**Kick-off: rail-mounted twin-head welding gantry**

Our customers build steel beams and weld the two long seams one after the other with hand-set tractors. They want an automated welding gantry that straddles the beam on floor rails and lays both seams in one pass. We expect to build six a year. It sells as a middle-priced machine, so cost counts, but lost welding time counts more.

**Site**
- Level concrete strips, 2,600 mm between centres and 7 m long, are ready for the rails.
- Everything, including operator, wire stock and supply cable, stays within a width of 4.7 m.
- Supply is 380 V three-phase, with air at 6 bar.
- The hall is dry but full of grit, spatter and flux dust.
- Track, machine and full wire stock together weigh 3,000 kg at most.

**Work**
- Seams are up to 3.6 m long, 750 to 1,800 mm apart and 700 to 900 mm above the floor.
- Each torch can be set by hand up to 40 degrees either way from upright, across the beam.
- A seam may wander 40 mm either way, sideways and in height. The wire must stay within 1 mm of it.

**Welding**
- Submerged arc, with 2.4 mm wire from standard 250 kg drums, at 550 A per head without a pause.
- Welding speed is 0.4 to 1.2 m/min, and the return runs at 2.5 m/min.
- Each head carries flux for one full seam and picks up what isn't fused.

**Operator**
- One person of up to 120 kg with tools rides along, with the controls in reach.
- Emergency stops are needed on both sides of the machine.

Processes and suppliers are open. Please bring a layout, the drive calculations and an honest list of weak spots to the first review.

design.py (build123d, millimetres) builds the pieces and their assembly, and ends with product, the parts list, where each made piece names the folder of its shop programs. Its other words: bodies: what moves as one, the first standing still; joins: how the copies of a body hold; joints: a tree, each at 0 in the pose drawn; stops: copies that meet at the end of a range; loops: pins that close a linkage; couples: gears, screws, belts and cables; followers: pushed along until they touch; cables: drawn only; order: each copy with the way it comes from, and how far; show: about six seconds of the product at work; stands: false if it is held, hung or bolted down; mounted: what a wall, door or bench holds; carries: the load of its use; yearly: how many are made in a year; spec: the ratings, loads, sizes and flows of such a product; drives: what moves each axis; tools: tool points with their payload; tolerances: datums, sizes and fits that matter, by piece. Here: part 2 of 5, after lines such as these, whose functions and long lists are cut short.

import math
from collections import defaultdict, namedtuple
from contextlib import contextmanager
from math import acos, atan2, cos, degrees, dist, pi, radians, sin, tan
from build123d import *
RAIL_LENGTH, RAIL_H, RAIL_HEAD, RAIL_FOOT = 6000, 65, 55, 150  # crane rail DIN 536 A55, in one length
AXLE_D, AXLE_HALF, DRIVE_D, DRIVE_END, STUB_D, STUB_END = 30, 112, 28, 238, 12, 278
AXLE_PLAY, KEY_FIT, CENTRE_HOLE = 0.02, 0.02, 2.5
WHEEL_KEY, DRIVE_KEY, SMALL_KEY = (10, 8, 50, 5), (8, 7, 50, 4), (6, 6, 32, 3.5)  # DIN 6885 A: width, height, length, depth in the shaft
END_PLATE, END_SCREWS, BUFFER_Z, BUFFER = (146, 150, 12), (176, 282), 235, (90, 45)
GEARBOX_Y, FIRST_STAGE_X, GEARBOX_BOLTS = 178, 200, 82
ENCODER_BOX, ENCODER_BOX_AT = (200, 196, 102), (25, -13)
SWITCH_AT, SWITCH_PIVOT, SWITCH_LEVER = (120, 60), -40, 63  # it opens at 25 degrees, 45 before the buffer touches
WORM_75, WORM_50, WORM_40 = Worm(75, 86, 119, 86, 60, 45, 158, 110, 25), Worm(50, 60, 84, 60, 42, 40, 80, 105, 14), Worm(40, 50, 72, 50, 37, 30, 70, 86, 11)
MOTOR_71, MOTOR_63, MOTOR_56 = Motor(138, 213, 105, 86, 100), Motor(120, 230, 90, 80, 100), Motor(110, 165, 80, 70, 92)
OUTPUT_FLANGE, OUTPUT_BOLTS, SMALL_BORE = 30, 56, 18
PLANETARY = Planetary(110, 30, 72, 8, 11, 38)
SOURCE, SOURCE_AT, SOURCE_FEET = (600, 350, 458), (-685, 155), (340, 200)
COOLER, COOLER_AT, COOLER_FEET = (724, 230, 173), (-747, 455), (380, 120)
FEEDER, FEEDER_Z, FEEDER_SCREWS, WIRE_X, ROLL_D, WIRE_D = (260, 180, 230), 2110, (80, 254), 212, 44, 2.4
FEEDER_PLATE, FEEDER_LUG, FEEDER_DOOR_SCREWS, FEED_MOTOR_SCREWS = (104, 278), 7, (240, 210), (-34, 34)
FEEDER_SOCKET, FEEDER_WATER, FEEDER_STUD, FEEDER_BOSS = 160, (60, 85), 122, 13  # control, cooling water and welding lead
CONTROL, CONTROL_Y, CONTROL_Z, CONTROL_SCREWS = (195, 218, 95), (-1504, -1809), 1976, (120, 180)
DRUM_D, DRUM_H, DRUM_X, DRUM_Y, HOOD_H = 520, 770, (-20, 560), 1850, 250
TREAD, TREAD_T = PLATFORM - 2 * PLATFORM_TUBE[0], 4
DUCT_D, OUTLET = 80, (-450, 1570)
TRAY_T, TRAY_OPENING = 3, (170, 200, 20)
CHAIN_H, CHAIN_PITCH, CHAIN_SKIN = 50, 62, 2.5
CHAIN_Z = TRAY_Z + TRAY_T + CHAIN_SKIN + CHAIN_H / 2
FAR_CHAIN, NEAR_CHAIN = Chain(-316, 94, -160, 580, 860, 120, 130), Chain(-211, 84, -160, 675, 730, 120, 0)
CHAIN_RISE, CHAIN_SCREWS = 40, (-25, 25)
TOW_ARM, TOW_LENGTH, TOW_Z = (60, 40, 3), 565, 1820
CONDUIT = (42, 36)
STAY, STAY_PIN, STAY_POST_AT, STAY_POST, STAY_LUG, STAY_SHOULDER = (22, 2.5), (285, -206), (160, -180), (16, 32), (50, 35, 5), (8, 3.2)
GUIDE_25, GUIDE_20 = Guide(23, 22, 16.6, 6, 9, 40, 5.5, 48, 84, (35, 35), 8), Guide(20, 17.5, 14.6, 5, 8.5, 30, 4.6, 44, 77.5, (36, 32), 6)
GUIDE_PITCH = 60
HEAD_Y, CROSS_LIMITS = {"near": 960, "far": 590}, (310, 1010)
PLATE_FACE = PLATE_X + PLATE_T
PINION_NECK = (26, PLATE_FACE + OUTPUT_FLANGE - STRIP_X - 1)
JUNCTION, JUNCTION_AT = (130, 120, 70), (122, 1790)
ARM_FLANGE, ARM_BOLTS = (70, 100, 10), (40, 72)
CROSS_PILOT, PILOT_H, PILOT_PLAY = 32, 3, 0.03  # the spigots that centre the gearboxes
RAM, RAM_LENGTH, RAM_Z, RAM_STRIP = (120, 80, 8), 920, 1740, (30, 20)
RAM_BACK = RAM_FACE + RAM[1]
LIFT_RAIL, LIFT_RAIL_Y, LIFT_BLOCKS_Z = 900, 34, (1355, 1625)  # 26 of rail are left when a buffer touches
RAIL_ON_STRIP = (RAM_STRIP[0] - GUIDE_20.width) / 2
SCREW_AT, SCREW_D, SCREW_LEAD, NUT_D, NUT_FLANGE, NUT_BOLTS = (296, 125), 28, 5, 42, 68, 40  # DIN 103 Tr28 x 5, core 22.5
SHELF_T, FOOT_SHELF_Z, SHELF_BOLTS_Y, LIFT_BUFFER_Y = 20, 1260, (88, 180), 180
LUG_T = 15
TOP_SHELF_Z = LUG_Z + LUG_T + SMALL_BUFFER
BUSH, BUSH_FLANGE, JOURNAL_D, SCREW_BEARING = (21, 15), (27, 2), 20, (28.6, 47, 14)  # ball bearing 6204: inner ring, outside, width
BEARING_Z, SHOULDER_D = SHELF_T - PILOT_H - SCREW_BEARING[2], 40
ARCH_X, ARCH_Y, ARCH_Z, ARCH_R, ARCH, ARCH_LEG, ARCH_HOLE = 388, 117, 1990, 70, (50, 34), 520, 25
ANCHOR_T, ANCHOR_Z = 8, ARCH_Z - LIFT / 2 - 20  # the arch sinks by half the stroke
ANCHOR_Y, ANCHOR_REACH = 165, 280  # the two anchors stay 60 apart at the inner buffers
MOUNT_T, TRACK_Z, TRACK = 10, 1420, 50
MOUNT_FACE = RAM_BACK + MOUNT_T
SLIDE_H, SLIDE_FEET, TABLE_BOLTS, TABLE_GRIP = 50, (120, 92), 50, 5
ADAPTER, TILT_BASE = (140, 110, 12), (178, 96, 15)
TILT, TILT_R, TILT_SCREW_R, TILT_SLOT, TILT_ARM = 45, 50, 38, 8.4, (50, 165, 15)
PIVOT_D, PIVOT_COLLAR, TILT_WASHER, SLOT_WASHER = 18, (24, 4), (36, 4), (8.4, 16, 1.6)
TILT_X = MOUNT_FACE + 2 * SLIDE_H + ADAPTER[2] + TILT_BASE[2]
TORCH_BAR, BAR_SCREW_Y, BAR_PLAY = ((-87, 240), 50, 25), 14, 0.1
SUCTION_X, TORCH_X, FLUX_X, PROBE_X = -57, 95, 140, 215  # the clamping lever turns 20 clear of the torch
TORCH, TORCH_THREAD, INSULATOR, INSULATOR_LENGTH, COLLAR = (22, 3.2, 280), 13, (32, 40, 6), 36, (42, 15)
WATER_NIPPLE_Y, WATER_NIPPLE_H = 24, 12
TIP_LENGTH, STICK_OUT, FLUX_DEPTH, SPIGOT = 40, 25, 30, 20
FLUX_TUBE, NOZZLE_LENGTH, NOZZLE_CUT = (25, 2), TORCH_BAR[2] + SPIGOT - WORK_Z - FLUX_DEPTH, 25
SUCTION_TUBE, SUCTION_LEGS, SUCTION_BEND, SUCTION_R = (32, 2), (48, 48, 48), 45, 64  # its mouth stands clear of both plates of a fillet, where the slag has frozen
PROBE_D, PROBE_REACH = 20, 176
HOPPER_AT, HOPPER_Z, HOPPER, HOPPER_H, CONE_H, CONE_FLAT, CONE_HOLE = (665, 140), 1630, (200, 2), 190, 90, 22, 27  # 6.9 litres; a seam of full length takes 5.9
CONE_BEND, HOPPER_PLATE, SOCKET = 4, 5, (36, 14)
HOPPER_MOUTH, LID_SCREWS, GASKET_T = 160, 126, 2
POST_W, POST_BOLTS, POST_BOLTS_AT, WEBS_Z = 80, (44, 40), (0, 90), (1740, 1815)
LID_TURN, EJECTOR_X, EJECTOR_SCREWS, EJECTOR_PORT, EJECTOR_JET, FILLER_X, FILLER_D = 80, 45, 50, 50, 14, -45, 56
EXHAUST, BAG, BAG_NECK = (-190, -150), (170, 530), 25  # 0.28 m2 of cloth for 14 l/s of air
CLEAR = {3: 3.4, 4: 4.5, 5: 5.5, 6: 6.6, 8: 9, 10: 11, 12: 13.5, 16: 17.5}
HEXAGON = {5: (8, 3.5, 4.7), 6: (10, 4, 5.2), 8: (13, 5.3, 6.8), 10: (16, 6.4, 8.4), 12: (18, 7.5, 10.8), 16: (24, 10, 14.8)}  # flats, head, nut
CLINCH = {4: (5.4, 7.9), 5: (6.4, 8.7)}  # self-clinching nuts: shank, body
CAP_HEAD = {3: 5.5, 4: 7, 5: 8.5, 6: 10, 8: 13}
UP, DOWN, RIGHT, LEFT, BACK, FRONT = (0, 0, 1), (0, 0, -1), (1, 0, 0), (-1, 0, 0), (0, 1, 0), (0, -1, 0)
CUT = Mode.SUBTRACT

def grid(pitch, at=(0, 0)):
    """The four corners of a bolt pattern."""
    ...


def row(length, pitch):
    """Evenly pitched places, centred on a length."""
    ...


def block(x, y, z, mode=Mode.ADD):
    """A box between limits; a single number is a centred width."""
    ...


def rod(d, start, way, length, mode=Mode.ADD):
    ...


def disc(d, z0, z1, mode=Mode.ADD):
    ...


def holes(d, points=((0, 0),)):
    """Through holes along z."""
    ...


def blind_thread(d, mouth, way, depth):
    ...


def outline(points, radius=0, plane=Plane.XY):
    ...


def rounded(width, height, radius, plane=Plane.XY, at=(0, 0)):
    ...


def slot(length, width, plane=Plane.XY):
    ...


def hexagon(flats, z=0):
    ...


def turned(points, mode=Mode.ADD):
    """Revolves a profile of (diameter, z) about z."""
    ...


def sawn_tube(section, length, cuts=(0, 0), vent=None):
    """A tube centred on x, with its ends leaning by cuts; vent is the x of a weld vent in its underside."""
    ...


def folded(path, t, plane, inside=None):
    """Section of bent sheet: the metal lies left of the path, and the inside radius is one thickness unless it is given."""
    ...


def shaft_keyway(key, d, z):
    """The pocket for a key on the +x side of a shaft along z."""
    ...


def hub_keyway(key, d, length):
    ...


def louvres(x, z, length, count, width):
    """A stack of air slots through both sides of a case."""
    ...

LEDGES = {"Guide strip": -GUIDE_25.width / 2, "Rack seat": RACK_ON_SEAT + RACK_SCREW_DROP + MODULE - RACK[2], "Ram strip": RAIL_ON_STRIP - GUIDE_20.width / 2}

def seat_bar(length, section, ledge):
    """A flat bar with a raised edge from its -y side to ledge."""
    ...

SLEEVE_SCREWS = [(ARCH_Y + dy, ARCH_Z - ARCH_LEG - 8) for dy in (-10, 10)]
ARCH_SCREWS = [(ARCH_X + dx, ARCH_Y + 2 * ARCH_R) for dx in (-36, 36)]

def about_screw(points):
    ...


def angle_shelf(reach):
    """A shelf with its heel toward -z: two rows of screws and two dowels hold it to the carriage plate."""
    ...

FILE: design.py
def make_far_foot_shelf():
    """It is fitted heel up."""
    with BuildPart() as shelf:
        angle_shelf(325)
        holes(BUSH[0])
    return shelf.part


def make_foot_shelf():
    with BuildPart() as shelf:
        add(make_far_foot_shelf())
        mirror(about=Plane.XZ, mode=Mode.REPLACE)
    return shelf.part


def make_top_shelf():
    with BuildPart() as shelf:
        angle_shelf(346)
        holes(SHOULDER_D)
        disc(SCREW_BEARING[1], BEARING_Z, SHELF_T, CUT)  # one bore for the bearing and the gearbox's spigot
        holes(CLEAR[6], grid(OUTPUT_BOLTS))
    return shelf.part


def make_far_top_shelf():
    with BuildPart() as shelf:
        add(make_top_shelf())
        mirror(about=Plane.XZ, mode=Mode.REPLACE)
    return shelf.part


def make_chain_anchor():
    root = PLATE_FACE + ARM_FLANGE[2]
    corners = [(root, 140), (255, 140), (255, 208), (436, 232), (436, ANCHOR_REACH), (320, ANCHOR_REACH), (root, 250)]
    with BuildPart() as anchor:
        extrude(outline(about_screw(corners), 3), ANCHOR_T)
        holes(5, about_screw(ARCH_SCREWS))
        holes(ARCH_HOLE, about_screw([(ARCH_X, ARCH_Y + 2 * ARCH_R)]))  # cables into the chain
    return anchor.part


BUSH_SEAT, BUSH_LENGTH = BUSH[0] + 0.05, SHELF_T + BUSH_FLANGE[1]
BUSH_PROFILE = [(BUSH[1], 0), (BUSH_FLANGE[0], 0), BUSH_FLANGE, (BUSH_SEAT, BUSH_FLANGE[1]), (BUSH_SEAT, BUSH_LENGTH - 0.5), (BUSH_SEAT - 1, BUSH_LENGTH), (BUSH[1], BUSH_LENGTH)]


def make_screw_bush():
    with BuildPart() as bush:
        turned(BUSH_PROFILE)
    return bush.part


def make_ram():
    with BuildPart() as ram:
        sawn_tube(RAM, RAM_LENGTH)
    return ram.part


def make_ram_strip():
    with BuildPart() as strip:
        seat_bar(LIFT_RAIL, RAM_STRIP, LEDGES["Ram strip"])
        holes(GUIDE_20.screw, [(x, RAIL_ON_STRIP) for x in row(LIFT_RAIL, GUIDE_PITCH)])  # profile rail 20
    return strip.part


def make_nut_lug():
    with BuildPart() as lug:
        block((-NUT_FLANGE / 2, RAM_BACK - 2 * RAM[2] - SCREW_AT[0]), (RAM[0] / 2 - SCREW_AT[1], LIFT_BUFFER_Y + 20 - SCREW_AT[1]), (0, LUG_T))
        fillet(lug.edges().filter_by(Axis.Z).group_by(Axis.Y)[-1], 12)
        holes(NUT_D + 2)
        holes(5, grid(NUT_BOLTS))
    return lug.part


def make_head_plate():
    with BuildPart() as plate:
        extrude(rounded(215, 180, 8, at=(35, 0)), MOUNT_T)
        holes(5, grid(SLIDE_FEET[::-1]) + [(y, z - TRACK_Z) for y, z in SLEEVE_SCREWS])
    return plate.part


def make_feeder_plate():
    with BuildPart() as plate:
        extrude(rounded(*FEEDER_PLATE, 8), MOUNT_T)
        holes(6, grid(FEEDER_SCREWS))
    return plate.part


def make_hopper_post():
    """About the tilt's pivot. It stands on the tilt base, so the hopper follows both tracking slides and its hoses keep their span."""
    half, y, low, high = POST_W / 2, HOPPER_AT[1], TILT_R + 4, WEBS_Z[1] + 15 - TRACK_Z
    with BuildPart() as post:
        extrude(outline([(-half, low), (half, low), (y + half, 290), (y + half, high), (y - half, high), (y - half, 310), (-half, 130)], 8), MOUNT_T)
        holes(CLEAR[8], grid(POST_BOLTS, POST_BOLTS_AT))
    return post.part


def make_hopper_web():
    """About the hopper's axis."""
    with BuildPart() as web:
        block((TILT_X + MOUNT_T - HOPPER_AT[0], 0), POST_W - 10, (0, HOPPER_PLATE))
        holes(HOPPER[0])
    return web.part


def make_hopper_shell():
    with BuildPart() as shell:
        sawn_tube(HOPPER, HOPPER_H)
    return shell.part


CONE_LIP = HOPPER[0] / 2 - 2 * HOPPER[1]
CONE_INSIDE = [(CONE_HOLE / 2, 0), (CONE_FLAT, 0), (CONE_LIP, CONE_H - 4), (CONE_LIP, CONE_H + 6)]


def make_hopper_cone():
    """Its lip slips into the shell."""
    with BuildPart() as cone:
        revolve(folded(CONE_INSIDE[::-1], HOPPER[1], Plane.XZ, CONE_BEND), Axis.Z)
    return cone.part


def make_hopper_rim():
    with BuildPart() as rim:
        disc(HOPPER[0], 0, HOPPER_PLATE)
        holes(HOPPER_MOUTH)
        holes(5, grid(LID_SCREWS))
    return rim.part


def make_hopper_gasket():
    with BuildPart() as gasket:
        disc(HOPPER[0], 0, GASKET_T)
        holes(HOPPER_MOUTH)
        holes(CLEAR[5], grid(LID_SCREWS))
    return gasket.part


def make_hopper_lid():
    with BuildPart() as lid:
        disc(HOPPER[0], 0, HOPPER_PLATE)
        holes(CLEAR[5], grid(LID_SCREWS))
        holes(46, [(EJECTOR_X, 0)])
        holes(5, grid(EJECTOR_SCREWS, (EJECTOR_X, 0)))
        holes(FILLER_D, [(FILLER_X, 0)])
    return lid.part


def sunk_table_screws(t):
    with Locations(*[(x, y, t) for x, y in grid(TABLE_BOLTS)]):
        CounterBoreHole(CLEAR[6] / 2, (CAP_HEAD[6] + 1) / 2, t - TABLE_GRIP)


def make_slide_adapter():
    with BuildPart() as adapter:
        extrude(rounded(*ADAPTER[:2], 6), ADAPTER[2])
        sunk_table_screws(ADAPTER[2])
        holes(5, grid(SLIDE_FEET))
    return adapter.part


TILT_BASE_THREADS = [(TILT_SCREW_R, 0), *grid(POST_BOLTS[::-1], POST_BOLTS_AT[::-1])]


def make_tilt_base():
    """About the pivot; x points up to the hopper post."""
    with BuildPart() as base:
        extrude(rounded(*TILT_BASE[:2], 12, at=((TILT_BASE[0] - TILT_BASE[1]) / 2, 0)), TILT_BASE[2])
        sunk_table_screws(TILT_BASE[2])
        holes(PIVOT_D)
        disc(PIVOT_COLLAR[0] + 1, 0, PIVOT_COLLAR[1] + 1, CUT)
        holes(8, TILT_BASE_THREADS)
    return base.part


COLLAR_Z = PIVOT_COLLAR[1] + 1 - TILT_BASE[2]
PIVOT_PROFILE = [(PIVOT_COLLAR[0], COLLAR_Z - PIVOT_COLLAR[1]), (PIVOT_COLLAR[0], COLLAR_Z), (PIVOT_D + 0.05, COLLAR_Z), (PIVOT_D + 0.05, -1),
                 (PIVOT_D - 0.05, 0), (PIVOT_D - 0.05, TILT_ARM[2] - 1.5), (PIVOT_D - 1.05, TILT_ARM[2] - 1)]


def make_tilt_pivot():
    with BuildPart() as pivot:
        turned([(10, PIVOT_PROFILE[0][1]), *PIVOT_PROFILE, (10, PIVOT_PROFILE[-1][1])])
    return pivot.part


def make_tilt_washer():
    with BuildPart() as washer:
        disc(TILT_WASHER[0], 0, TILT_WASHER[1])
        holes(CLEAR[10])
    return washer.part


def make_tilt_arm():
    width, length, t = TILT_ARM
    with BuildPart() as arm:
        with BuildSketch() as shape:
            Circle(TILT_R)
            Rectangle(width, length, align=(Align.CENTER, Align.MAX))
            fillet(shape.vertices().filter_by_position(Axis.Y, -TILT_R, -1), 20)
            with BuildLine(mode=Mode.PRIVATE) as swing:
                CenterArc((0, 0), TILT_SCREW_R, 90 - TILT, 2 * TILT)
            SlotArc(swing.line.edge(), TILT_SLOT, mode=CUT)
        extrude(amount=t)
        holes(PIVOT_D)
        for x in (-BAR_SCREW_Y, BAR_SCREW_Y):
            blind_thread(8, (x, -length, t / 2), BACK, 23)
    return arm.part


BAR_BORES = [(SUCTION_X, SUCTION_TUBE[0]), (TORCH_X, INSULATOR[0]), (FLUX_X, FLUX_TUBE[0]), (PROBE_X, PROBE_D)]


def make_torch_bar():
    (x0, x1), width, t = TORCH_BAR
    with BuildPart() as bar:
        extrude(rounded(x1 - x0, width, 12, at=((x0 + x1) / 2, 0)), t)
        holes(CLEAR[8], [(0, -BAR_SCREW_Y), (0, BAR_SCREW_Y)])
        for x, d in BAR_BORES:
            holes(d + BAR_PLAY, [(x, 0)])
            rod(6, (x, 0, t / 2), FRONT, width, CUT)  # set screw
    return bar.part


INSULATOR_PROFILE = [(TORCH[0] + BAR_PLAY, 0), (INSULATOR[1], 0), (INSULATOR[1], INSULATOR[2]), (INSULATOR[0], INSULATOR[2]),
                     (INSULATOR[0], INSULATOR_LENGTH - 1), (INSULATOR[0] - 2, INSULATOR_LENGTH), (TORCH[0] + BAR_PLAY, INSULATOR_LENGTH)]


def make_torch_insulator():
    with BuildPart() as bush:
        turned(INSULATOR_PROFILE)
    return bush.part


def make_flux_nozzle():
    with BuildPart() as nozzle:
        sawn_tube(FLUX_TUBE, NOZZLE_LENGTH, (NOZZLE_CUT, 0))
    return nozzle.part


def make_suction_foot():
    """From its hose end down, cranked back along the seam, and down into the flux."""
    first, middle, last = SUCTION_LEGS
    with BuildPart() as foot:
        with BuildLine() as path:
            run = Line((0, 0, 0), (0, 0, -first))
            for angle, leg in ((SUCTION_BEND, middle), (-SUCTION_BEND, last)):
                end = run @ 1 + (run % 1).rotate(Axis.Y, angle / 2) * 2 * SUCTION_R * sin(radians(SUCTION_BEND / 2))
                bend = TangentArc(run @ 1, end, tangent=run % 1)
                run = Line(end, end + (bend % 1) * leg)
        with BuildSketch():
            Circle(SUCTION_TUBE[0] / 2)
            Circle(SUCTION_TUBE[0] / 2 - SUCTION_TUBE[1], mode=CUT)
        sweep(path=path.line)
    return foot.part


# ======== Bought pieces: fasteners and small parts

def make_hex_bolt(d, length):
    with BuildPart() as bolt:
        extrude(hexagon(HEXAGON[d][0]), HEXAGON[d][1])
        disc(d, -length, 0)
    return bolt.part


def make_cap_screw(d, length):
    with BuildPart() as screw:
        disc(CAP_HEAD[d], 0, d)
        disc(d, -length, 0)
        extrude(hexagon(0.8 * d, 0.45 * d), d, mode=CUT)
    return screw.part


def make_set_screw(d, length):
    with BuildPart() as screw:
        disc(d, -length, 0)
        extrude(hexagon(d / 2), -d / 2, mode=CUT)
    return screw.part


def make_nut(d, height=None):
    with BuildPart() as nut:
        extrude(hexagon(HEXAGON[d][0]), height or HEXAGON[d][2])
        holes(d)
    return nut.part


def make_clinch_nut(d):
    with BuildPart() as nut:
        disc(CLINCH[d][0], -0.9, 0)
        disc(CLINCH[d][1], 0, 2)
        holes(d)
    return nut.part


def make_ring(bore, outside, width):
    with BuildPart() as ring:
        disc(outside, 0, width)
        holes(bore)
    return ring.part


def make_dowel(d, length):
    with BuildPart() as dowel:
        disc(d, 0, length)
        chamfer(dowel.edges().filter_by(GeomType.CIRCLE), d / 10)
    return dowel.part


def make_key(key):
    with BuildPart() as bar:
        extrude(slot(key[2], key[0]), key[1])
    return bar.part


def make_buffer(d, height, stud, length):
    with BuildPart() as buffer:
        disc(d, 0, height)
        fillet(buffer.edges().group_by(Axis.Z)[-1], d / 8)
        disc(stud, -length, 0)
        if d == BUFFER[0]:
            disc(12, height - 8, height, CUT)
    return buffer.part


def make_gland(d):
    with BuildPart() as gland:
        extrude(hexagon(1.15 * d), 5)
        turned([(0, 5), (1.1 * d, 5), (1.1 * d, 0.65 * d), (0.85 * d, 0.85 * d), (0, 0.85 * d)])
        disc(d, -10, 0)
        holes(0.72 * d)
    return gland.part


def make_conduit_fitting():
    with BuildPart() as fitting:
        extrude(hexagon(57), 8)
        disc(54, 0, 36)
        disc(50, -10, 0)
        disc(CONDUIT[0] + 0.5, 8, 36, CUT)
        holes(CONDUIT[1] + 4)
    return fitting.part


def make_gland_nut(d):
    with BuildPart() as nut:
        extrude(hexagon(1.2 * d), 5)
        holes(d)
    return nut.part


def make_hole_plug(hole, head):
    with BuildPart() as plug:
        disc(head, 0, 26)
        fillet(plug.edges().group_by(Axis.Z)[-1], 5)
        disc(hole + 0.6, -8, 0)
        disc(hole - 5, -8, 22, CUT)
    return plug.part


def make_tube_plug(section):
    width, height, wall = section
    with BuildPart() as plug:
        extrude(rounded(width, height, 2 * wall), 3)
        extrude(rounded(width - 2 * wall + 0.4, height - 2 * wall + 0.4, wall), -12)
        extrude(rounded(width - 2 * wall - 4, height - 2 * wall - 4, 2), -12, mode=CUT)
    return plug.part


def make_edge_grommet():
    with BuildPart() as grommet:
        turned([(DUCT_D - 4, -11), (DUCT_D + 0.5, -11), (DUCT_D + 0.5, 0), (DUCT_D + 12, 0), (DUCT_D + 10, 3), (DUCT_D - 4, 3)])
    return grommet.part


def make_window_grommet():
    width, length, r = TRAY_OPENING
    with BuildPart() as grommet:
        extrude(rounded(width + 12, length + 12, r + 6), 2)
        extrude(rounded(width + 0.5, length + 0.5, r + 0.25), -8)
        extrude(rounded(width - 6, length - 6, r - 3), 8, both=True, mode=CUT)
    return grommet.part


def make_shoulder_screw():
    d, length = STAY_SHOULDER
    with BuildPart() as screw:
        disc(6, -9, 0)
        disc(d, 0, length)
        disc(16, length, length + 4)
        extrude(hexagon(4, length + 1), 3, mode=CUT)
    return screw.part


# ======== Bought pieces: bearing unit UCF206, clamping lever M10

UCF_A = 108  # side of the flange
UCF_W = 80  # hub diameter at the flange
UCF_E = 83  # bolt spacing
UCF_HOLE = 12  # bolt hole
UCF_G = 14  # flange thickness
UCF_HUB = 31  # height of the housing
UCF_I = 18  # height of the bearing's middle
UCF_BORE = 30  # shaft diameter
UCF_SEAT = 62  # ball seat of the insert
UCF_B = 38.1  # inner ring's length
UCF_SHORT = 15.9  # inner ring from the middle to its short end
UCF_BO = 19  # insert's outer ring width
UCF_RIM = 39.7  # inner ring's outside
UCF_GRUB = 6  # two grub screws, 120 degrees apart
UCF_KEY = 3  # hexagon key for them
UCF_END = 5  # grub screws from the long end


def make_ucf_housing():
    with BuildPart() as housing:
        with BuildSketch():
            RectangleRounded(UCF_A, UCF_A, (UCF_A - UCF_E) / 2)
        extrude(amount=UCF_G)
        fillet(housing.edges().group_by(Axis.Z)[-1], 1.5)
        with Locations((0, 0, UCF_G)):
            Cone(UCF_W / 2 - 0.5, 0.46 * UCF_W, UCF_HUB - UCF_G, align=(Align.CENTER, Align.CENTER, Align.MIN))
        with Locations(Pos(0, 0, (UCF_G + UCF_HUB) / 2 + 1) * Rot(0, 0, -90) * Rot(0, 90, 0)):  # the grease nipple
            Cylinder(3.5, UCF_W / 2 + 4, align=(Align.CENTER, Align.CENTER, Align.MIN))
            Cylinder(2.2, UCF_W / 2 + 8, align=(Align.CENTER, Align.CENTER, Align.MIN))
        with Locations((0, 0, UCF_I)):
            Sphere(UCF_SEAT / 2 + 0.05, mode=Mode.SUBTRACT)  # the insert swivels in this seat
        with Locations((0, 0, UCF_I / 2)):
            Box(UCF_SEAT + 0.1, UCF_BO + 0.6, UCF_I, mode=Mode.SUBTRACT)  # the insert goes in here, turned on edge
        Cylinder(0.42 * UCF_A, 0.7 * UCF_G, mode=Mode.SUBTRACT)  # the back is hollow
        with GridLocations(UCF_E, UCF_E, 2, 2):
            Cylinder(UCF_HOLE / 2, 3 * UCF_G, mode=Mode.SUBTRACT)
    return housing.part


def make_ucf_outer_ring():
    with BuildPart() as ring:
        Sphere(UCF_SEAT / 2)
        Cylinder(UCF_SEAT, UCF_BO, mode=Mode.INTERSECT)
        Cylinder(UCF_RIM / 2 + 0.05, UCF_BO, mode=Mode.SUBTRACT)
        with Locations((0, 0, -UCF_BO / 2), (0, 0, UCF_BO / 2)):
            Cylinder(0.2 * UCF_RIM + 0.3 * UCF_SEAT, 2.4, mode=Mode.SUBTRACT)  # the seals lie a little deep
    return Pos(0, 0, UCF_I) * ring.part


def make_ucf_inner_ring():
    with BuildPart() as ring:
        Cylinder(UCF_RIM / 2, UCF_B, align=(Align.CENTER, Align.CENTER, Align.MIN))
        chamfer(ring.edges().filter_by(GeomType.CIRCLE), 0.6)
        Cylinder(UCF_BORE / 2, 3 * UCF_B, mode=Mode.SUBTRACT)
        for turn in (-100, 20):
            side = Pos(0, 0, UCF_B - UCF_END) * Rot(0, 0, turn) * Pos(UCF_RIM / 2, 0, 0) * Rot(0, 90, 0)
            with Locations(side):
                Cylinder(UCF_GRUB / 2, 1.6, mode=Mode.SUBTRACT)  # a grub screw, just under the surface
            with BuildSketch(Plane(side)):
                RegularPolygon(UCF_KEY / math.sqrt(3), 6)
            extrude(amount=-3, mode=Mode.SUBTRACT)
    return Pos(0, 0, UCF_I - UCF_SHORT) * ring.part


LEVER_L = 78  # lever length, from the axis to the tip
LEVER_D = 10  # thread diameter
LEVER_STUD = 25  # stud length below the seat
LEVER_HUB = 22  # hub diameter
LEVER_COLLAR = 16  # diameter of the insert's seat
LEVER_SEAT = 8  # height of the insert below the hub
LEVER_HH = 31  # height of the hub's top over the seat
LEVER_H = 47  # height of the lever's tip over the seat
LEVER_LIFT = 4  # lift that frees the teeth


def make_lever_insert():
    low = Align.CENTER, Align.CENTER, Align.MIN
    with BuildPart() as insert:
        Cylinder(LEVER_COLLAR / 2, LEVER_SEAT, align=low)
        chamfer(insert.edges().group_by(Axis.Z)[0], 0.5)
        Cylinder(0.31 * LEVER_HUB, LEVER_SEAT + 0.3 * LEVER_HH, align=low)  # toothed part, inside the hub
        with Locations((0, 0, LEVER_SEAT)):
            Cylinder(0.12 * LEVER_HUB, 0.95 * LEVER_HH - LEVER_SEAT, align=low)  # screw that holds the lever
        with Locations((0, 0, 0.88 * LEVER_HH)):
            Cylinder(0.23 * LEVER_HUB, 0.1 * LEVER_HH, align=low)
        with Locations((0, 0, 0.98 * LEVER_HH)):
            Box(0.5 * LEVER_HUB, 0.07 * LEVER_HUB, 0.1 * LEVER_HH, mode=Mode.SUBTRACT)  # screwdriver slot
        with Locations((0, 0, -LEVER_STUD)):
            Cone(0.4 * LEVER_D, LEVER_D / 2, 0.1 * LEVER_D, align=low)
        with Locations((0, 0, 0.1 * LEVER_D - LEVER_STUD)):
            Cylinder(LEVER_D / 2, LEVER_STUD - 0.1 * LEVER_D, align=low)
    return insert.part


def make_lever_lever():
    low = Align.CENTER, Align.CENTER, Align.MIN
    with BuildPart() as lever:
        # the arm: ovals from the hub up to the tip
        for x, z, w, h in [(0, 0.7 * LEVER_HH, 0.62, 0.5), (0.3 * LEVER_L, 0.86 * LEVER_HH, 0.54, 0.42), (0.65 * LEVER_L, LEVER_H - 0.42 * LEVER_HUB, 0.64, 0.44), (LEVER_L, LEVER_H - 0.2 * LEVER_HUB, 0.68, 0.4)]:
            with BuildSketch(Plane((x, 0, z), x_dir=(0, 1, 0), z_dir=(1, 0, 0))):
                Ellipse(w * LEVER_HUB / 2, h * LEVER_HUB / 2)
        loft()
        fillet(lever.edges().group_by(Axis.X)[-1], 0.1 * LEVER_HUB)
        with Locations((0, 0, LEVER_SEAT)):
            Cone(LEVER_HUB / 2, 0.44 * LEVER_HUB, LEVER_HH - LEVER_SEAT, align=low)
        fillet(lever.edges().filter_by(GeomType.CIRCLE).group_by(Axis.Z)[-1], 0.08 * LEVER_HUB)
        with Locations((0, 0, LEVER_SEAT)):
            Cylinder(0.31 * LEVER_HUB + 0.1, 0.3 * LEVER_HH + 0.3, align=low, mode=Mode.SUBTRACT)
        Cylinder(0.12 * LEVER_HUB + 0.1, LEVER_HH, align=low, mode=Mode.SUBTRACT)
        with Locations((0, 0, 0.88 * LEVER_HH - LEVER_LIFT - 2.5)):  # room for the lift, the pressed spring and the screw's head
            Cylinder(0.23 * LEVER_HUB + 0.15, LEVER_HH, align=low, mode=Mode.SUBTRACT)
    return lever.part


# ======== Bought pieces: track and trucks

def make_rail():
    half = [(RAIL_FOOT / 2, 0), (RAIL_FOOT / 2, 9), (55, 9), (30, 13), (15.5, 20), (15.5, 37), (RAIL_HEAD / 2, 41), (RAIL_HEAD / 2, RAIL_H)]
    with BuildPart() as rail:
        extrude(outline(half + [(-y, z) for y, z in half[::-1]], plane=Plane.YZ), RAIL_LENGTH / 2, both=True)
        fillet(rail.edges().filter_by(Axis.X).group_by(Axis.Z)[-1], 5)
    return rail.part


def make_tread_plate():
    lugs = [Location((x, y, TREAD_T), 45 if (i + j) % 2 else -45) for i, x in enumerate(row(TREAD - 20, 40)) for j, y in enumerate(row(TREAD - 20, 40))]
    with BuildPart() as plate:
        block(TREAD, TREAD, (0, TREAD_T))
        with Locations(*lugs):
            Box(28, 6, 3)
    return plate.part


def make_limit_switch():
    with BuildPart() as switch:
        extrude(rounded(32, 64, 3), 28)
        block(26, (-48, -32), (2, 26))
        rod(8.1, (0, SWITCH_PIVOT, 10), UP, 16, CUT)
        holes(CLEAR[5], [(0, -20), (0, 20)])
    return switch.part


def make_switch_lever():
    with BuildPart() as lever:
        disc(8, 10, 30)
        block(10, (-SWITCH_LEVER, 5), (26.1, 30))
        rod(18, (0, -SWITCH_LEVER, 24), UP, 10)
    return lever.part


def make_encoder_box():
    width, height, depth = ENCODER_BOX
    with BuildPart() as box:
        extrude(rounded(width, height, 4, at=ENCODER_BOX_AT), depth - 18)
        extrude(rounded(width - 3, height - 3, 3, Plane.XY.offset(1.5), ENCODER_BOX_AT), depth, mode=CUT)
        holes(50)
        holes(CLEAR[8], grid(GEARBOX_BOLTS))
        gland = (ENCODER_BOX_AT[0] - width / 2 + 1, -78, 48)
        rod(26, gland, LEFT, 28)
        rod(12, (gland[0] + 2, *gland[1:]), LEFT, 32, CUT)
    return box.part


def box_door(width, height, lock):
    with BuildPart() as door:
        extrude(rounded(width, height, 4), 18)
        chamfer(door.edges().group_by(Axis.Z)[0], 0.8)
        fillet(door.edges().group_by(Axis.Z)[-1], 3)
        extrude(rounded(width - 4, height - 4, 3), 16, mode=CUT)
        holes(20, [(lock, 0)])
    return door.part


def make_encoder_door():
    edge = -ENCODER_BOX[0] / 2
    with BuildPart() as door:
        add(box_door(*ENCODER_BOX[:2], -edge - 40))
        for y in (-38, 28):  # hinges
            block((edge, edge + 16), (y - 9, y + 9), (14, 19.5))
            rod(9, (edge - 1, y - 9, 14), BACK, 18)
    return door.part


def make_box_lock():
    with BuildPart() as lock:
        turned([(0, -14), (20, -14), (20, 0), (30, 0), (26, 6), (14, 6), (14, 2), (0, 2)])
        block(3, 10, (2, 6))
    return lock.part


def make_encoder_body():
    with BuildPart() as encoder:
        extrude(rounded(100, 100, 8), 1.5)
        disc(58, 0, 38)
        holes(22.1)
        holes(CLEAR[8], grid(GEARBOX_BOLTS))
    return encoder.part


def make_encoder_hub():
    with BuildPart() as hub:
        disc(22, 2, 38)
        holes(STUB_D)
    return hub.part


# ======== Bought pieces: gearmotors. A case's output runs along z, a worm along x above it.

def worm_d(size):
    return 0.52 * size.centres


def wheel_d(size):
    return 2 * size.centres - worm_d(size) - 0.6


def make_worm_case(size):
    side, barrel = size.face - 4, 2 * (size.top - size.centres) - 8
    with BuildPart() as case:
        extrude(rounded(2 * size.half, size.low + size.top, 8, at=(0, (size.top - size.low) / 2)), side, both=True)
        for z in (-0.55 * side, -0.18 * side, 0.18 * side, 0.55 * side):  # cooling ribs
            groove = (z - 0.12 * side, z + 0.12 * side)
            block(2 * size.half - 44, (size.top - 6, size.top), groove, CUT)
            for end in (-1, 1):
                block((end * size.half, end * (size.half - 7)), (20 - size.low, size.centres - barrel / 2 - 2), groove, CUT)
        disc(1.66 * size.low, -size.face, size.face)
        rod(barrel, (-size.half - 5, size.centres, 0), RIGHT, size.half + size.inlet + 5)
        rod(size.flange, (size.inlet, size.centres, 0), LEFT, 9)
        if size != WORM_40:
            for y, z in grid(0.6 * size.flange, (size.centres, 0)):
                rod(10, (size.inlet, y, z), LEFT, 15)  # flange screws
        rod(barrel - 12, (-size.half - 5, size.centres, 0), RIGHT, 3, CUT)  # end cap
        disc(wheel_d(size) + 14, 14 - side, side - 14, CUT)  # oil bath
        rod(worm_d(size) + 10, (12 - size.half, size.centres, 0), RIGHT, 2 * size.half - 24, CUT)
        rod(size.shaft + 0.1, (2 - size.half, size.centres, 0), RIGHT, size.half + size.inlet, CUT)
        holes(size.hub + 0.1)
        holes(8.5, [(x, y) for x in (12 - size.half, size.half - 12) for y in (11 - size.low, size.top - 11)])
        if size == WORM_75:
            for x, y in grid(GEARBOX_BOLTS):
                rod(8, (x, y, size.face), DOWN, 15, CUT)
                rod(8, (x, y, -size.face), UP, 15, CUT)
    return case.part


def wheel_profile(size, bore, z=0):
    half = [(bore, size.face), (size.hub, size.face), (size.hub, size.face - 18.1), (size.hub + 8, size.face - 18.1),
            (size.hub + 8, size.centres / 5), (wheel_d(size), size.centres / 5)]
    return [(d, z + h) for d, h in half] + [(d, z - h) for d, h in half[::-1]]


def make_worm_wheel(size, bore, key):
    with BuildPart() as wheel:
        turned(wheel_profile(size, bore))
        hub_keyway(key, bore, 2 * size.face)
    return wheel.part


def make_main_worm():
    """The second stage's worm, with the first stage's wheel on its end."""
    with BuildPart() as worm:
        disc(WORM_75.shaft, 2.1 - WORM_75.half, FIRST_STAGE_X)
        disc(worm_d(WORM_75), -35, 35)
        turned(wheel_profile(WORM_50, 0, FIRST_STAGE_X))
    return worm.part


def pilot(bore, seat):
    """Profile of a chamfered spigot under a flange."""
    return [(bore, -PILOT_H), (seat - 1, -PILOT_H), (seat - PILOT_PLAY, 0.5 - PILOT_H), (seat - PILOT_PLAY, 0)]


def make_output_flange():
    with BuildPart() as flange:
        turned([*pilot(PINION_NECK[0] + 1, CROSS_PILOT), (98, 0), (98, 12), (70, 14), (70, OUTPUT_FLANGE), (PINION_NECK[0] + 1, OUTPUT_FLANGE)])
        holes(6, grid(OUTPUT_BOLTS))
    return flange.part


def motor_stack(motor):
    """Where the finned barrel begins and ends behind the flange."""
    return -0.22 * motor.d, 0.42 * motor.d - motor.length

def make_motor_housing(motor, size):
    """IEC B14 flange on z = 0, terminal box toward +x."""
    front, rear = motor_stack(motor)
    middle = front - motor.box / 2 - 4
    with BuildPart() as housing:
        with BuildSketch(Plane.XY.offset(rear)):
            Circle(0.43 * motor.d)
            with PolarLocations(0.45 * motor.d, 24):
                Rectangle(0.1 * motor.d - 0.1, 3)
        extrude(amount=front - rear)
        turned([(0, 0), (motor.flange, 0), (motor.flange, -10), (motor.flange - 14, -12), (0.92 * motor.d, front), (0, front)])
        lid = Plane((motor.reach, 0, middle), BACK, RIGHT)
        extrude(rounded(motor.box - 4, motor.box - 4, 6, lid), 0.3 * motor.d - motor.reach)
        extrude(rounded(motor.box, motor.box, 8, lid), -9)
        if motor == MOTOR_71:
            block(44, (-motor.d / 2 - 1, -0.42 * motor.d), (rear + 20, front - 20))  # rating plate
            for side in (-1, 1):
                block((side * 32, side * 42), (40, 71), (rear + 6, front - 6))  # feet
                block((side * 32, side * 66), (63, 71), (rear + 6, front - 6))
        disc(0.78 * motor.d, rear + 8, front - 4, CUT)
        disc(size.shaft + 0.1, rear, 0, CUT)
    return housing.part


def make_motor_stator(motor):
    front, rear = motor_stack(motor)
    with BuildPart() as stator:
        disc(0.78 * motor.d, rear + 24, front - 20)  # laminations
        disc(0.68 * motor.d, rear + 11, front - 7)  # end windings
        holes(0.46 * motor.d)
    return stator.part


def cage_rotor(motor, shaft, reach):
    """Shaft, cage and fan."""
    front, rear = motor_stack(motor)
    disc(shaft, rear - 26, reach)
    disc(0.46 * motor.d - 0.8, rear + 18, front - 14)
    disc(shaft + 12, rear - 26, rear - 0.1)
    with Locations((0, 0, rear - 16)):
        with PolarLocations(0, 3, angular_range=180):
            Box(0.72 * motor.d, 2.5, 20)


def make_worm_rotor(motor, size):
    with BuildPart() as rotor:
        cage_rotor(motor, size.shaft, size.inlet + size.half - 2.1)
        disc(worm_d(size), size.inlet - 20, size.inlet + 20)
    return rotor.part


def make_sun_rotor(motor):
    with BuildPart() as rotor:
        cage_rotor(motor, PLANETARY.shaft, 15)
        disc(PLANETARY.sun, 15, 35)
    return rotor.part


def make_planetary_case():
    """Its spigot holds the outer ring of the screw's bearing down."""
    length, hub, ring, _, shaft, _ = PLANETARY
    with BuildPart() as case:
        turned([*pilot(41, SCREW_BEARING[1]), (98, 0), (98, 12), (70, 14), (70, 52), (MOTOR_63.flange, 60), (MOTOR_63.flange, length), (shaft + 0.1, length), (shaft + 0.1, length - 6),
                (ring, length - 6), (ring, 66), (hub + 0.1, 66), (hub + 0.1, 17), (41, 17)])
        for x, y in grid(OUTPUT_BOLTS):
            rod(6, (x, y, 0), UP, 14, CUT)
    return case.part


def make_planet_carrier():
    _, hub, ring, sun, _, _ = PLANETARY
    with BuildPart() as carrier:
        turned([(SMALL_BORE, 14), (hub + 6, 14), (hub + 6, 16.9), (hub, 16.9), (hub, 66.1), (ring - 6, 66.1), (ring - 6, 74), (0, 74), (0, 62), (SMALL_BORE, 62)])
        hub_keyway(SMALL_KEY, SMALL_BORE, (14, 62))
        with PolarLocations((ring + sun) / 4, 3):
            disc((ring - sun) / 2 - 0.6, 74, 94)
    return carrier.part


def make_motor_cowl(motor):
    d, rear, end = motor.d, motor_stack(motor)[1], -motor.length
    with BuildPart() as cowl:
        turned([(0, end), (0.76 * d, end), (0.93 * d, end + 12), (d, end + 28), (d, rear), (d - 3, rear), (d - 3, end + 28), (0.93 * d - 3, end + 13), (0.76 * d - 1, end + 1.5), (0, end + 1.5)])
        with BuildSketch(Plane.XY.offset(end)):
            for ring in (0.32, 0.23, 0.14):
                Circle(d * (ring + 0.025))
                Circle(d * (ring - 0.025), mode=CUT)
            with PolarLocations(0, 2, angular_range=180):
                Rectangle(d, 6, mode=CUT)
        extrude(amount=2, mode=CUT)
    return cowl.part


# ======== Bought pieces: guides, screws, slides and chains

def guide_section(guide, play=0):
    w, waist, h = guide.width / 2 + play, guide.waist / 2 + play, guide.height
    half = [(w, 0), (w, 0.45 * h), (waist, 0.58 * h), (waist, 0.68 * h), (w, 0.8 * h), (w, h + play)]
    return outline(half + [(-y, z) for y, z in half[::-1]], plane=Plane.YZ)


def make_guide_rail(guide, length):
    with BuildPart() as rail:
        extrude(guide_section(guide), length / 2, both=True)
        with Locations(*[(x, 0, guide.height) for x in row(length, GUIDE_PITCH)]):
            CounterBoreHole((guide.screw + 1) / 2, (CAP_HEAD[guide.screw] + 1) / 2, guide.sink)
    return rail.part


def make_guide_block(guide):
    with BuildPart() as runner:
        block(guide.length - 26, guide.block, (guide.gap, guide.top))
        block(guide.length, guide.block - 2, (guide.gap, guide.top - 2))  # end caps and wipers
        extrude(guide_section(guide, 0.05), guide.length, both=True, mode=CUT)
        for x, y in grid(guide.bolts):
            rod(guide.screw, (x, y, guide.top), DOWN, guide.deep, CUT)
    return runner.part


LIFT_KEY_Z = SHELF_T + PLANETARY.key_z  # above the top shelf's underside


def make_lead_screw():
    """About the top shelf's underside."""
    foot = FOOT_SHELF_Z - TOP_SHELF_Z
    with BuildPart() as screw:
        disc(BUSH[1] - 0.1, foot, 0)
        disc(SCREW_D, foot + SHELF_T + 3, BEARING_Z)
        disc(JOURNAL_D, 0, SHELF_T + 12)
        disc(SMALL_BORE - AXLE_PLAY, 0, LIFT_KEY_Z + 21)
        shaft_keyway(SMALL_KEY, SMALL_BORE, LIFT_KEY_Z)
    return screw.part


def make_lead_nut():
    with BuildPart() as nut:
        disc(NUT_FLANGE, -12, 0)
        disc(NUT_D, 0, 33)
        holes(SCREW_D + 0.1)
        holes(CLEAR[5], grid(NUT_BOLTS))
    return nut.part


def make_lock_nut():
    with BuildPart() as nut:
        disc(27, 0, 1)
        disc(32, 1, 6)
        holes(JOURNAL_D)
        with PolarLocations(16, 4):
            Box(4, 4, 12, mode=CUT)
    return nut.part


def make_proximity_switch():
    with BuildPart() as switch:
        disc(12, -55, 0)
    return switch.part


def make_slide_base():
    with BuildPart() as base:
        block(260, 80, (0, SLIDE_H - 10))
        block(150, SLIDE_FEET[1] + 14, (0, 8))
        block(2 * TRACK + 70, 64, (8, 30), CUT)
        block(2 * TRACK + 70, 44, (8, SLIDE_H), CUT)
        rod(12, (-100, 0, 20), RIGHT, 200)  # ball screw
        extrude(rounded(40, 38, 5, Plane.YZ.offset(130), (0, 20)), 100)  # servo motor with brake and encoder
        holes(CLEAR[5], grid(SLIDE_FEET))
    return base.part


def make_slide_table():
    with BuildPart() as table:
        block(70, 63.9, (8.05, 29.95))
        block(70, 43, (20, SLIDE_H))
        block(70, 76, (SLIDE_H - 9, SLIDE_H))
        rod(12.1, (-35, 0, 20), RIGHT, 70, CUT)
        for x, y in grid(TABLE_BOLTS):
            rod(6, (x, y, SLIDE_H), DOWN, 9, CUT)
    return table.part


def band(path, height):
    """The strip of a height along a flat path."""
    with BuildSketch() as sketch:
        for edge in path:
            sides = [[edge @ u + Vector(-(edge % u).Y, (edge % u).X) * side * height / 2 for u in (0, 0.5, 1)] for side in (-1, 1)]
            with BuildLine():
                for a, middle, b in sides:
                    Line(a, b) if edge.geom_type == GeomType.LINE else ThreePointArc(a, middle, b)
                Line(sides[0][0], sides[1][0])
                Line(sides[0][2], sides[1][2])
            make_face()
    return sketch.sketch


def chain_links(path, width, height, pitch, wall, plain=0):
    extrude(band(path, height), width / 2, both=True)
    extrude(band(path, height - 2 * wall), width / 2 - wall, both=True, mode=CUT)
    line = Wire(path)
    joints = [plain + pitch * (i + 1) for i in range(int((line.length - plain) / pitch) - 2)]

    def station(s):
        return Plane(line @ (s / line.length), line % (s / line.length), UP).location
    with Locations(*[station(s + pitch / 2) for s in joints]):
        Box(0.55 * pitch, height + 12, width - 2 * wall, mode=CUT)
    with Locations(*[station(s) for s in joints]):
        with Locations((0, 0, -width / 2), (0, 0, width / 2)):
            Box(4, height + 12, wall, mode=CUT)


def make_fixed_run(chain):
    """The lower run in the tray; x runs across the track."""
    width, height = chain.width + 2 * CHAIN_SKIN, CHAIN_H + 2 * CHAIN_SKIN
    with BuildPart() as run:
        chain_links([Edge.make_line((chain.start, 0), (chain.sleeve, 0))], width, height, CHAIN_PITCH, CHAIN_SKIN - 0.3)
        block((chain.start - 30, chain.start), (-height / 2, 2 - height / 2), width)
        for z in CHAIN_SCREWS:
            rod(CLEAR[6], (chain.start - 15, 0, z), FRONT, height, CUT)
    return run.part


def make_near_chain_loop():
    chain, end = NEAR_CHAIN, -HEAD_Y["near"]
    top = 2 * chain.radius
    with BuildLine() as path:
        Line((chain.tail, 0), (chain.loop, 0))
        ThreePointArc((chain.loop, 0), (chain.loop + chain.radius, chain.radius), (chain.loop, top))
        Line((chain.loop, top), (end - 30, top))
    seat = TOW_Z - TOW_ARM[1] / 2 - CHAIN_Z
    with BuildPart() as loop:
        chain_links(path.wire().order_edges(), chain.width, CHAIN_H, CHAIN_PITCH, 4)
        block((end - 25, end + 25), (top + CHAIN_H / 2 - 1, seat), chain.width - 8)
        for z in CHAIN_SCREWS:
            rod(6, (end, seat, z), FRONT, 14, CUT)
    return loop.part


def far_chain_corners():
    """Where the far chain leaves its loop, where it levels out, and where it lies on the tow arm."""
    chain, rise = FAR_CHAIN, radians(CHAIN_RISE)
    level = TOW_Z + TOW_ARM[1] / 2 + 12 + CHAIN_H / 2 - CHAIN_Z
    leave = (chain.loop + chain.radius * sin(rise), chain.radius * (1 + cos(rise)))
    knee_z = level - chain.radius * (1 - cos(rise))
    knee = (leave[0] - (knee_z - leave[1]) / tan(rise), knee_z)
    return leave, knee, (knee[0] - chain.radius * sin(rise), level)


def make_far_chain_loop():
    chain, end = FAR_CHAIN, HEAD_Y["far"]
    leave, knee, crest = far_chain_corners()
    with BuildLine() as path:
        Line((chain.tail, 0), (chain.loop, 0))
        TangentArc((chain.loop, 0), leave, tangent=RIGHT)
        slope = Line(leave, knee)
        TangentArc(knee, crest, tangent=slope % 1)
        Line(crest, (end - 20, crest[1]))
    seat = TOW_Z + TOW_ARM[1] / 2 - CHAIN_Z
    with BuildPart() as loop:
        chain_links(path.wire().order_edges(), chain.width, CHAIN_H, CHAIN_PITCH, 4)
        block((end - 18, end + 25), (seat, seat + 13), chain.width - 8)
        for z in CHAIN_SCREWS:
            rod(6, (end, seat, z), BACK, 14, CUT)
    return loop.part


def make_lift_chain_arch():
    """x points to the middle of the gantry; the origin is the top of the ram's run."""
    foot = ANCHOR_Z - ARCH_Z
    with BuildLine() as path:
        Line((0, -ARCH_LEG), (0, 0))
        ThreePointArc((0, 0), (ARCH_R, ARCH_R), (2 * ARCH_R, 0))
        Line((2 * ARCH_R, 0), (2 * ARCH_R, foot))
    with BuildPart() as arch:
        chain_links(path.wire().order_edges(), *ARCH, 40, 3)
        for side in (-1, 1):
            block((2 * ARCH_R - 14, 2 * ARCH_R + 14), (foot, foot + 4), (side * (ARCH[0] / 2 - 1), side * 45))
            rod(CLEAR[5], (2 * ARCH_R, foot, side * 36), BACK, 4, CUT)
    return arch.part


def make_lift_chain_run():
    width, height = ARCH[0] + 2 * CHAIN_SKIN, ARCH[1] + 2 * CHAIN_SKIN
    with BuildPart() as run:
        chain_links([Edge.make_line((0, 10 - ARCH_LEG), (0, 0))], width, height, 40, CHAIN_SKIN - 0.3)
        block(height, (-ARCH_LEG - 18, 40 - ARCH_LEG), (MOUNT_FACE - ARCH_X, 1.5 - width / 2))
        holes(CLEAR[5], [(y - ARCH_Y, z - ARCH_Z) for y, z in SLEEVE_SCREWS])
    return run.part


def make_junction_box():
    width, height, depth = JUNCTION
    with BuildPart() as box:
        extrude(rounded(width - 3, height - 3, 6), depth - 12)
        extrude(rounded(width, height, 7, Plane.XY.offset(depth - 12)), 12)
        for x in (-45, 45):
            rod(5, (x, 0, 0), UP, 8, CUT)
    return box.part


# ======== Bought pieces: welding equipment. Fronts face -x.

def wrapper(length, width, height, radius, low):
    """A folded cover over the top and both sides."""
    for inset, mode in ((0, Mode.ADD), (1.5, CUT)):
        extrude(rounded(width - 2 * inset, 2 * (height - inset), radius - inset, Plane.YZ), length / 2, both=True, mode=mode)
    split(bisect_by=Plane.XY.offset(low))


def cover_screws(points, width):
    """Screw heads at (x, z) on both sides of a case."""
    for x, z in points:
        for way in (FRONT, BACK):
            rod(10, (x, way[1] * (width / 2 - 1), z), way, 4)


def make_source_cover():
    length, width, height = SOURCE
    with BuildPart() as cover:
        wrapper(length - 10, width, height, 18, 14)
        louvres(-150, 60, 120, 16, width)
        holes(14, [(240, 0)])
        for side in (-1, 1):
            block(length, (side * (width / 2 - 0.6), side * width), (height - 42, height - 40), CUT)  # the roof's seam
        cover_screws([(x, height - 29) for x in (-257, 0, 257)], width)
    return cover.part


SOURCE_STUDS, SOURCE_STUD_Z = (118, 12), 95


def make_source_chassis():
    length, width, height = SOURCE
    front, inner = -length / 2, width - 3
    with BuildPart() as chassis:
        block(length, inner, (0, 16))
        for x in (front, length / 2 - 12):
            extrude(rounded(inner, height - 1.5, 16.5, Plane.YZ.offset(x), (0, (height - 1.5) / 2)), 12)
        extrude(rounded(46, 22, 9, Plane.XZ, (front - 8, height + 11.5)), 140, both=True)  # carrying handle
        for y in (-95, 95):
            block((front - 22, front), (y - 14, y + 14), (height - 45, height + 6))
        block((front - 8, front), inner - 10, (182, 194))  # ledge under the control panel
        block((front - 3, front), inner - 24, (240, 400))
        for y, z, d in ((15, 322, 46), (98, 322, 26), (-62, 325, 26), (135, 268, 32), (-128, 360, 30)):
            rod(d, (front, y, z), LEFT, 24)  # knobs
        for y, z in ((62, 375), (-35, 375), (-40, 265), (-110, 265)):
            block((front - 7, front), (y - 26, y + 26), (z - 13, z + 13))  # meters and switches
        for y in SOURCE_STUDS:
            rod(26, (front, y, SOURCE_STUD_Z), LEFT, 30)  # M12 output studs under their flaps
            extrude(outline([(front, 150), (front - 50, 122), (front - 50, 112), (front, 120)], plane=Plane.XZ.offset(-y)), 30, both=True)
        for y, z in ((-85, 150), (-135, 150), (-85, 70), (-135, 100)):
            rod(28, (front, y, z), LEFT, 16)  # control sockets
        with Locations(*[(length / 2 - 6, 0, 90 + 22 * i) for i in range(12)]):
            Box(12, 240, 9, mode=CUT)  # fan grille
        for x, y in grid(SOURCE_FEET):
            rod(8, (x, y, 0), UP, 14, CUT)
    return chassis.part


def make_source_inverter():
    """Heat sinks, capacitors, transformer, choke and fan on the middle wall"""
    with BuildPart() as inverter:
        block(540, 3, (16, 440))
        with Locations(*[(-90, 45, 230 + 18 * i) for i in range(10)]):
            Box(300, 90, 3)
        block((-220, -100), (0, 100), (16, 130))
        rod(100, (60, 0, 80), BACK, 80)
        for x in (-200, -130, -60):
            rod(50, (x, 0, 330), FRONT, 90)
        block((20, 220), (-12, 0), (240, 400))
        rod(200, (252, 0, 210), RIGHT, 24)
        rod(190, (252, 0, 210), RIGHT, 20, CUT)
        rod(12, (240, 0, 420), UP, 46)
        with Locations(Location((240, 0, SOURCE[2] + 26), (90, 0, 0))):
            Torus(19, 5)  # lifting eye
    return inverter.part


def make_cooler_cover():
    length, width, height = COOLER
    with BuildPart() as cover:
        wrapper(length - 44, width, height, 24, 6)
        for x in (-240, -93, 52):
            louvres(x, 38, 120, 6, width)
        cover_screws([(x, 16) for x in (-305, 305)], width)
    return cover.part


def make_cooler_chassis():
    length, width, height = COOLER
    front = -length / 2
    with BuildPart() as chassis:
        block(length, width - 3, (0, 6))
        for x in (front, length / 2 - 22):
            extrude(rounded(width, 2 * height, 24, Plane.YZ.offset(x)), 22)
        split(bisect_by=Plane.XY)
        extrude(rounded(170, 88, 10, Plane.YZ.offset(front), (0, 112)), 5, mode=CUT)  # sunk panel
        rod(22, (front + 5, -50, 125), LEFT, 12)
        extrude(outline([(front, 0), (front - 30, 0), (front - 30, 18), (front, 42)], plane=Plane.XZ), 100, both=True)
        for y in (-40, 40):
            rod(16, (length / 2, y, 50), RIGHT, 10)  # water couplings
        for x, y in grid(COOLER_FEET):
            rod(20, (x, y, 0), UP, 16)
            rod(8, (x, y, 0), UP, 14, CUT)
    return chassis.part


def make_cooler_pump():
    """Pump, radiator and tank"""
    with BuildPart() as pump:
        rod(90, (-160, 0, 51), RIGHT, 170)
        block((-300, 320), 60, (6, 14))
        block((-300, -270), 190, (6, 150))
        block((215, 320), 190, (6, 150))
        block((218, 317), 184, (16, 150), CUT)
    return pump.part


ROLL_X = WIRE_X - (ROLL_D + WIRE_D) / 2


def make_feeder_case():
    """About the middle of its back; the wire runs down through it."""
    length, width, height = FEEDER
    with BuildPart() as case:
        extrude(rounded(length, height, 10, Plane.XZ, (length / 2, 0)), width / 2 - 8, both=True)
        extrude(rounded(length - 13, height - 6, 7, Plane.XZ, (length / 2 + 3.5, 0)), width, both=True, mode=CUT)
        block((5, length - 2), (22, 26), height - 4)  # insulating wall
        for x, z in grid(FEEDER_DOOR_SCREWS, (length / 2, 0)):
            rod(16, (x, 8 - width / 2, z), BACK, width - 16)
            for way in (FRONT, BACK):
                rod(4, (x, way[1] * (8 - width / 2), z), way, 10, CUT)
        for z in FEED_MOTOR_SCREWS:
            rod(CLEAR[5], (ROLL_X, 0, z), BACK, 30, CUT)
        for way in (UP, DOWN):
            rod(26, (WIRE_X, 0, way[2] * height / 2), way, FEEDER_BOSS)
        for x in (FEEDER_SOCKET, FEEDER_STUD):
            rod(28, (x, 0, height / 2), UP, FEEDER_BOSS)
        for x in FEEDER_WATER:
            rod(14, (x, 0, -height / 2 - FEEDER_BOSS), UP, height + 2 * FEEDER_BOSS)  # the water passes through, with a coupling at each end
        holes(6, [(x, 0) for x in (WIRE_X, *FEEDER_WATER)])
        rod(14, (ROLL_X, 0, 0), BACK, 30, CUT)
        extrude(rounded(*FEEDER_PLATE, 8, Plane.YZ), FEEDER_LUG)
        for y, z in grid(FEEDER_SCREWS):
            rod(CLEAR[6], (0, y, z), RIGHT, FEEDER_LUG, CUT)
    return case.part


def make_feeder_door():
    length, _, height = FEEDER
    with BuildPart() as door:
        extrude(rounded(length, height, 10), 8)
        fillet(door.edges().group_by(Axis.Z)[-1], 4)
        extrude(rounded(length - 30, height - 30, 12), 6, mode=CUT)
        holes(CLEAR[4], grid(FEEDER_DOOR_SCREWS))
    return door.part


def make_feed_motor():
    with BuildPart() as motor:
        rod(90, (ROLL_X, 26, 0), BACK, 48)  # gear case
        rod(52, (ROLL_X, 53, 30), LEFT, 160)
        rod(12.1, (ROLL_X, 26, 0), BACK, 40, CUT)
        for z in FEED_MOTOR_SCREWS:
            rod(5, (ROLL_X, 26, z), BACK, 12, CUT)
    return motor.part


def make_feed_housing():
    with BuildPart() as housing:
        block((ROLL_X - 45, WIRE_X + 38), (10, 22), 130)
        for z in (-50, 50):
            block((WIRE_X - 12, WIRE_X + 12), (-10, 10), (z - 15, z + 15))  # wire guides
        rod(28, (WIRE_X + WIRE_D / 2 + 14, -7, 0), BACK, 17)  # pressure roll
        block((WIRE_X + 24, WIRE_X + 36), (-12, 10), (-40, 60))  # pressure arm
        rod(24, (WIRE_X + 30, 0, 60), UP, 36)  # spring knob
        block((WIRE_X - 16, WIRE_X + 16), (10, 22), (60, 110))
        for side, z in ((-1, 76), (1, 88), (-1, 100)):
            rod(14, (WIRE_X + side * (7.3 + WIRE_D / 2), -5, z), BACK, 15)  # straightening rolls
        holes(WIRE_D + 0.6, [(WIRE_X, 0)])
        rod(12.1, (ROLL_X, 0, 0), BACK, 30, CUT)
        for z in FEED_MOTOR_SCREWS:
            rod(CLEAR[5], (ROLL_X, 0, z), BACK, 30, CUT)
    return housing.part


def make_feed_roll():
    with BuildPart() as roll:
        turned([(0, -8), (ROLL_D, -8), (ROLL_D, -1), (ROLL_D - 2, 0), (ROLL_D, 1), (ROLL_D, 9.9), (12, 9.9), (12, 65.9), (0, 65.9)])
        holes(5, grid(20))
    return roll.part


def make_control_box():
    width, height, depth = CONTROL
    with BuildPart() as box:
        extrude(rounded(width, height, 5), depth - 3)
        extrude(rounded(width - 4, height - 4, 3, Plane.XY.offset(10)), depth, mode=CUT)
        rod(24, (0, 1 - height / 2, 50), FRONT, 30)  # plug
        for x, y in grid(CONTROL_SCREWS):
            rod(5, (x, y, 0), UP, 9, CUT)
    return box.part


def make_control_face():
    width, height, depth = CONTROL
    with BuildPart() as face:
        extrude(rounded(width, height, 5, Plane.XY.offset(depth - 3)), 3)
        for x in (-45, 45):
            block((x - 30, x + 30), (50, 80), (depth, depth + 2))
            rod(32, (x, 5, depth), UP, 18)
            rod(20, (x, -60, depth), UP, 6)
    return face.part


def make_wire_drum():
    d = DRUM_D
    with BuildPart() as drum:
        turned([(0, 0), (d, 0), (d, DRUM_H), (d - 8, DRUM_H), (d - 8, 8), (300, 8), (300, DRUM_H - 60), (294, DRUM_H - 60), (294, 8), (0, 8)])
    return drum.part


def make_wire_coil():
    with BuildPart() as coil:
        disc(DRUM_D - 8, 8, DRUM_H - 200)
        holes(300)
    return coil.part


def make_drum_wrap():
    levels = [(6, 273), (170, 276), (330, 274), (480, 271), (630, 268)]
    rings = [[Vector(r + 3 * (-1) ** (i + k), 0, z).rotate(Axis.Z, 20 * i + 10 * k) for i in range(18)] for k, (z, r) in enumerate(levels)]
    facets = [corners for low, high in zip(rings, rings[1:]) for i in range(18)
              for corners in ((low[i - 1], low[i], high[i - 1]), (low[i], high[i], high[i - 1]))]
    with BuildPart() as wrap:
        add(Solid(Shell([Face(Wire.make_polygon(corners)) for corners in facets + [rings[0][::-1], rings[-1]]])))
        holes(DRUM_D)
    return wrap.part


def make_drum_hood():
    d = DRUM_D
    with BuildPart() as hood:
        turned([(d, -22), (d + 10, -22), (d + 10, 4), (d - 90, 8), (120, HOOD_H - 30), (30, HOOD_H - 20), (30, HOOD_H), (8, HOOD_H),
                (8, HOOD_H - 23), (117, HOOD_H - 33), (d - 92, 0), (d, 0)])
    return hood.part


def make_torch_body():
    """A liner guides the wire to the tip; the water runs down one side, round the tip's seat and up the other."""
    d, liner, length = TORCH
    with BuildPart() as torch:
        disc(d, 0, length)
        disc(28, length - 30, length)
        block(12, 2 * WATER_NIPPLE_Y + 12, (length - 26, length - 10))
        for side in (-1, 1):
            top = (0, side * WATER_NIPPLE_Y, length + WATER_NIPPLE_H)
            rod(8, top, DOWN, WATER_NIPPLE_H + 10)
            rod(5, top, DOWN, WATER_NIPPLE_H + 22, CUT)
            block(3, (side * 7.5, side * WATER_NIPPLE_Y), (length - 21, length - 17), CUT)
            rod(4, (0, side * 7.5, length - 16), DOWN, length - 36, CUT)
        turned([(10, 16), (19.6, 16), (19.6, 24), (10, 24)], CUT)
        holes(liner)
        for z, way in ((0, UP), (length, DOWN)):
            rod(10, (0, 0, z), way, TORCH_THREAD, CUT)  # M10 contact tip and cable nipple
    return torch.part


def make_contact_tip():
    with BuildPart() as tip:
        turned([(3, -TIP_LENGTH), (9, -TIP_LENGTH), (18, -22), (18, 0), (10, 0), (10, 12), (6, 12), (3, 5)])  # a cone leads the wire in
    return tip.part


def make_cable_nipple():
    with BuildPart() as nipple:
        extrude(hexagon(22), 18)
        disc(10, -12, 0)
        turned([(0, -12), (3, -12), (3, 6), (8, 18), (0, 18)], CUT)
    return nipple.part


def make_torch_collar():
    with BuildPart() as collar:
        disc(COLLAR[0], 0, COLLAR[1])
        holes(TORCH[0])
        block(1.5, (0, COLLAR[0]), (0, COLLAR[1]), CUT)
        rod(6, (-11, 16, COLLAR[1] / 2), RIGHT, 22)  # its screw, across the slit
    return collar.part


def make_seam_probe():
    with BuildPart() as probe:
        turned([(0, 70), (PROBE_D, 70), (PROBE_D, -70), (14, -74), (12, -95), (5, -100), (5, 6 - PROBE_REACH), (0, -PROBE_REACH)])
    return probe.part


def make_flux_gate():
    with BuildPart() as gate:
        disc(CONE_HOLE, 0, 12)
        extrude(hexagon(38), -30)
        disc(FLUX_TUBE[0], -48, -30)
        rod(22, (0, 0, -16), RIGHT, 65)  # air cylinder
        holes(19)
    return gate.part


def make_flux_ejector():
    """Air-driven suction head with air jet and exhaust bend."""
    with BuildPart() as ejector:
        extrude(rounded(62, 62, 6), 4)
        disc(58, 0, 75)
        with BuildLine() as exhaust:
            FilletPolyline((0, 0, EJECTOR_PORT), (EXHAUST[0], 0, EJECTOR_PORT), (EXHAUST[0], 0, EXHAUST[1]), radius=SUCTION_R)
        for d, mode in ((SUCTION_TUBE[0], Mode.ADD), (28, CUT)):
            with BuildSketch(Plane((0, 0, EJECTOR_PORT), z_dir=LEFT)):
                Circle(d / 2)
            sweep(path=exhaust.line, mode=mode)
            rod(d, (0, 0, EJECTOR_PORT), RIGHT, 45, mode)
        rod(14, (0, 0, EJECTOR_JET), LEFT, 45)
        rod(2.2, (0, 0, EJECTOR_JET), LEFT, 45, CUT)  # air jet
        disc(46, 0, 71, CUT)
        holes(CLEAR[5], grid(EJECTOR_SCREWS))
    return ejector.part
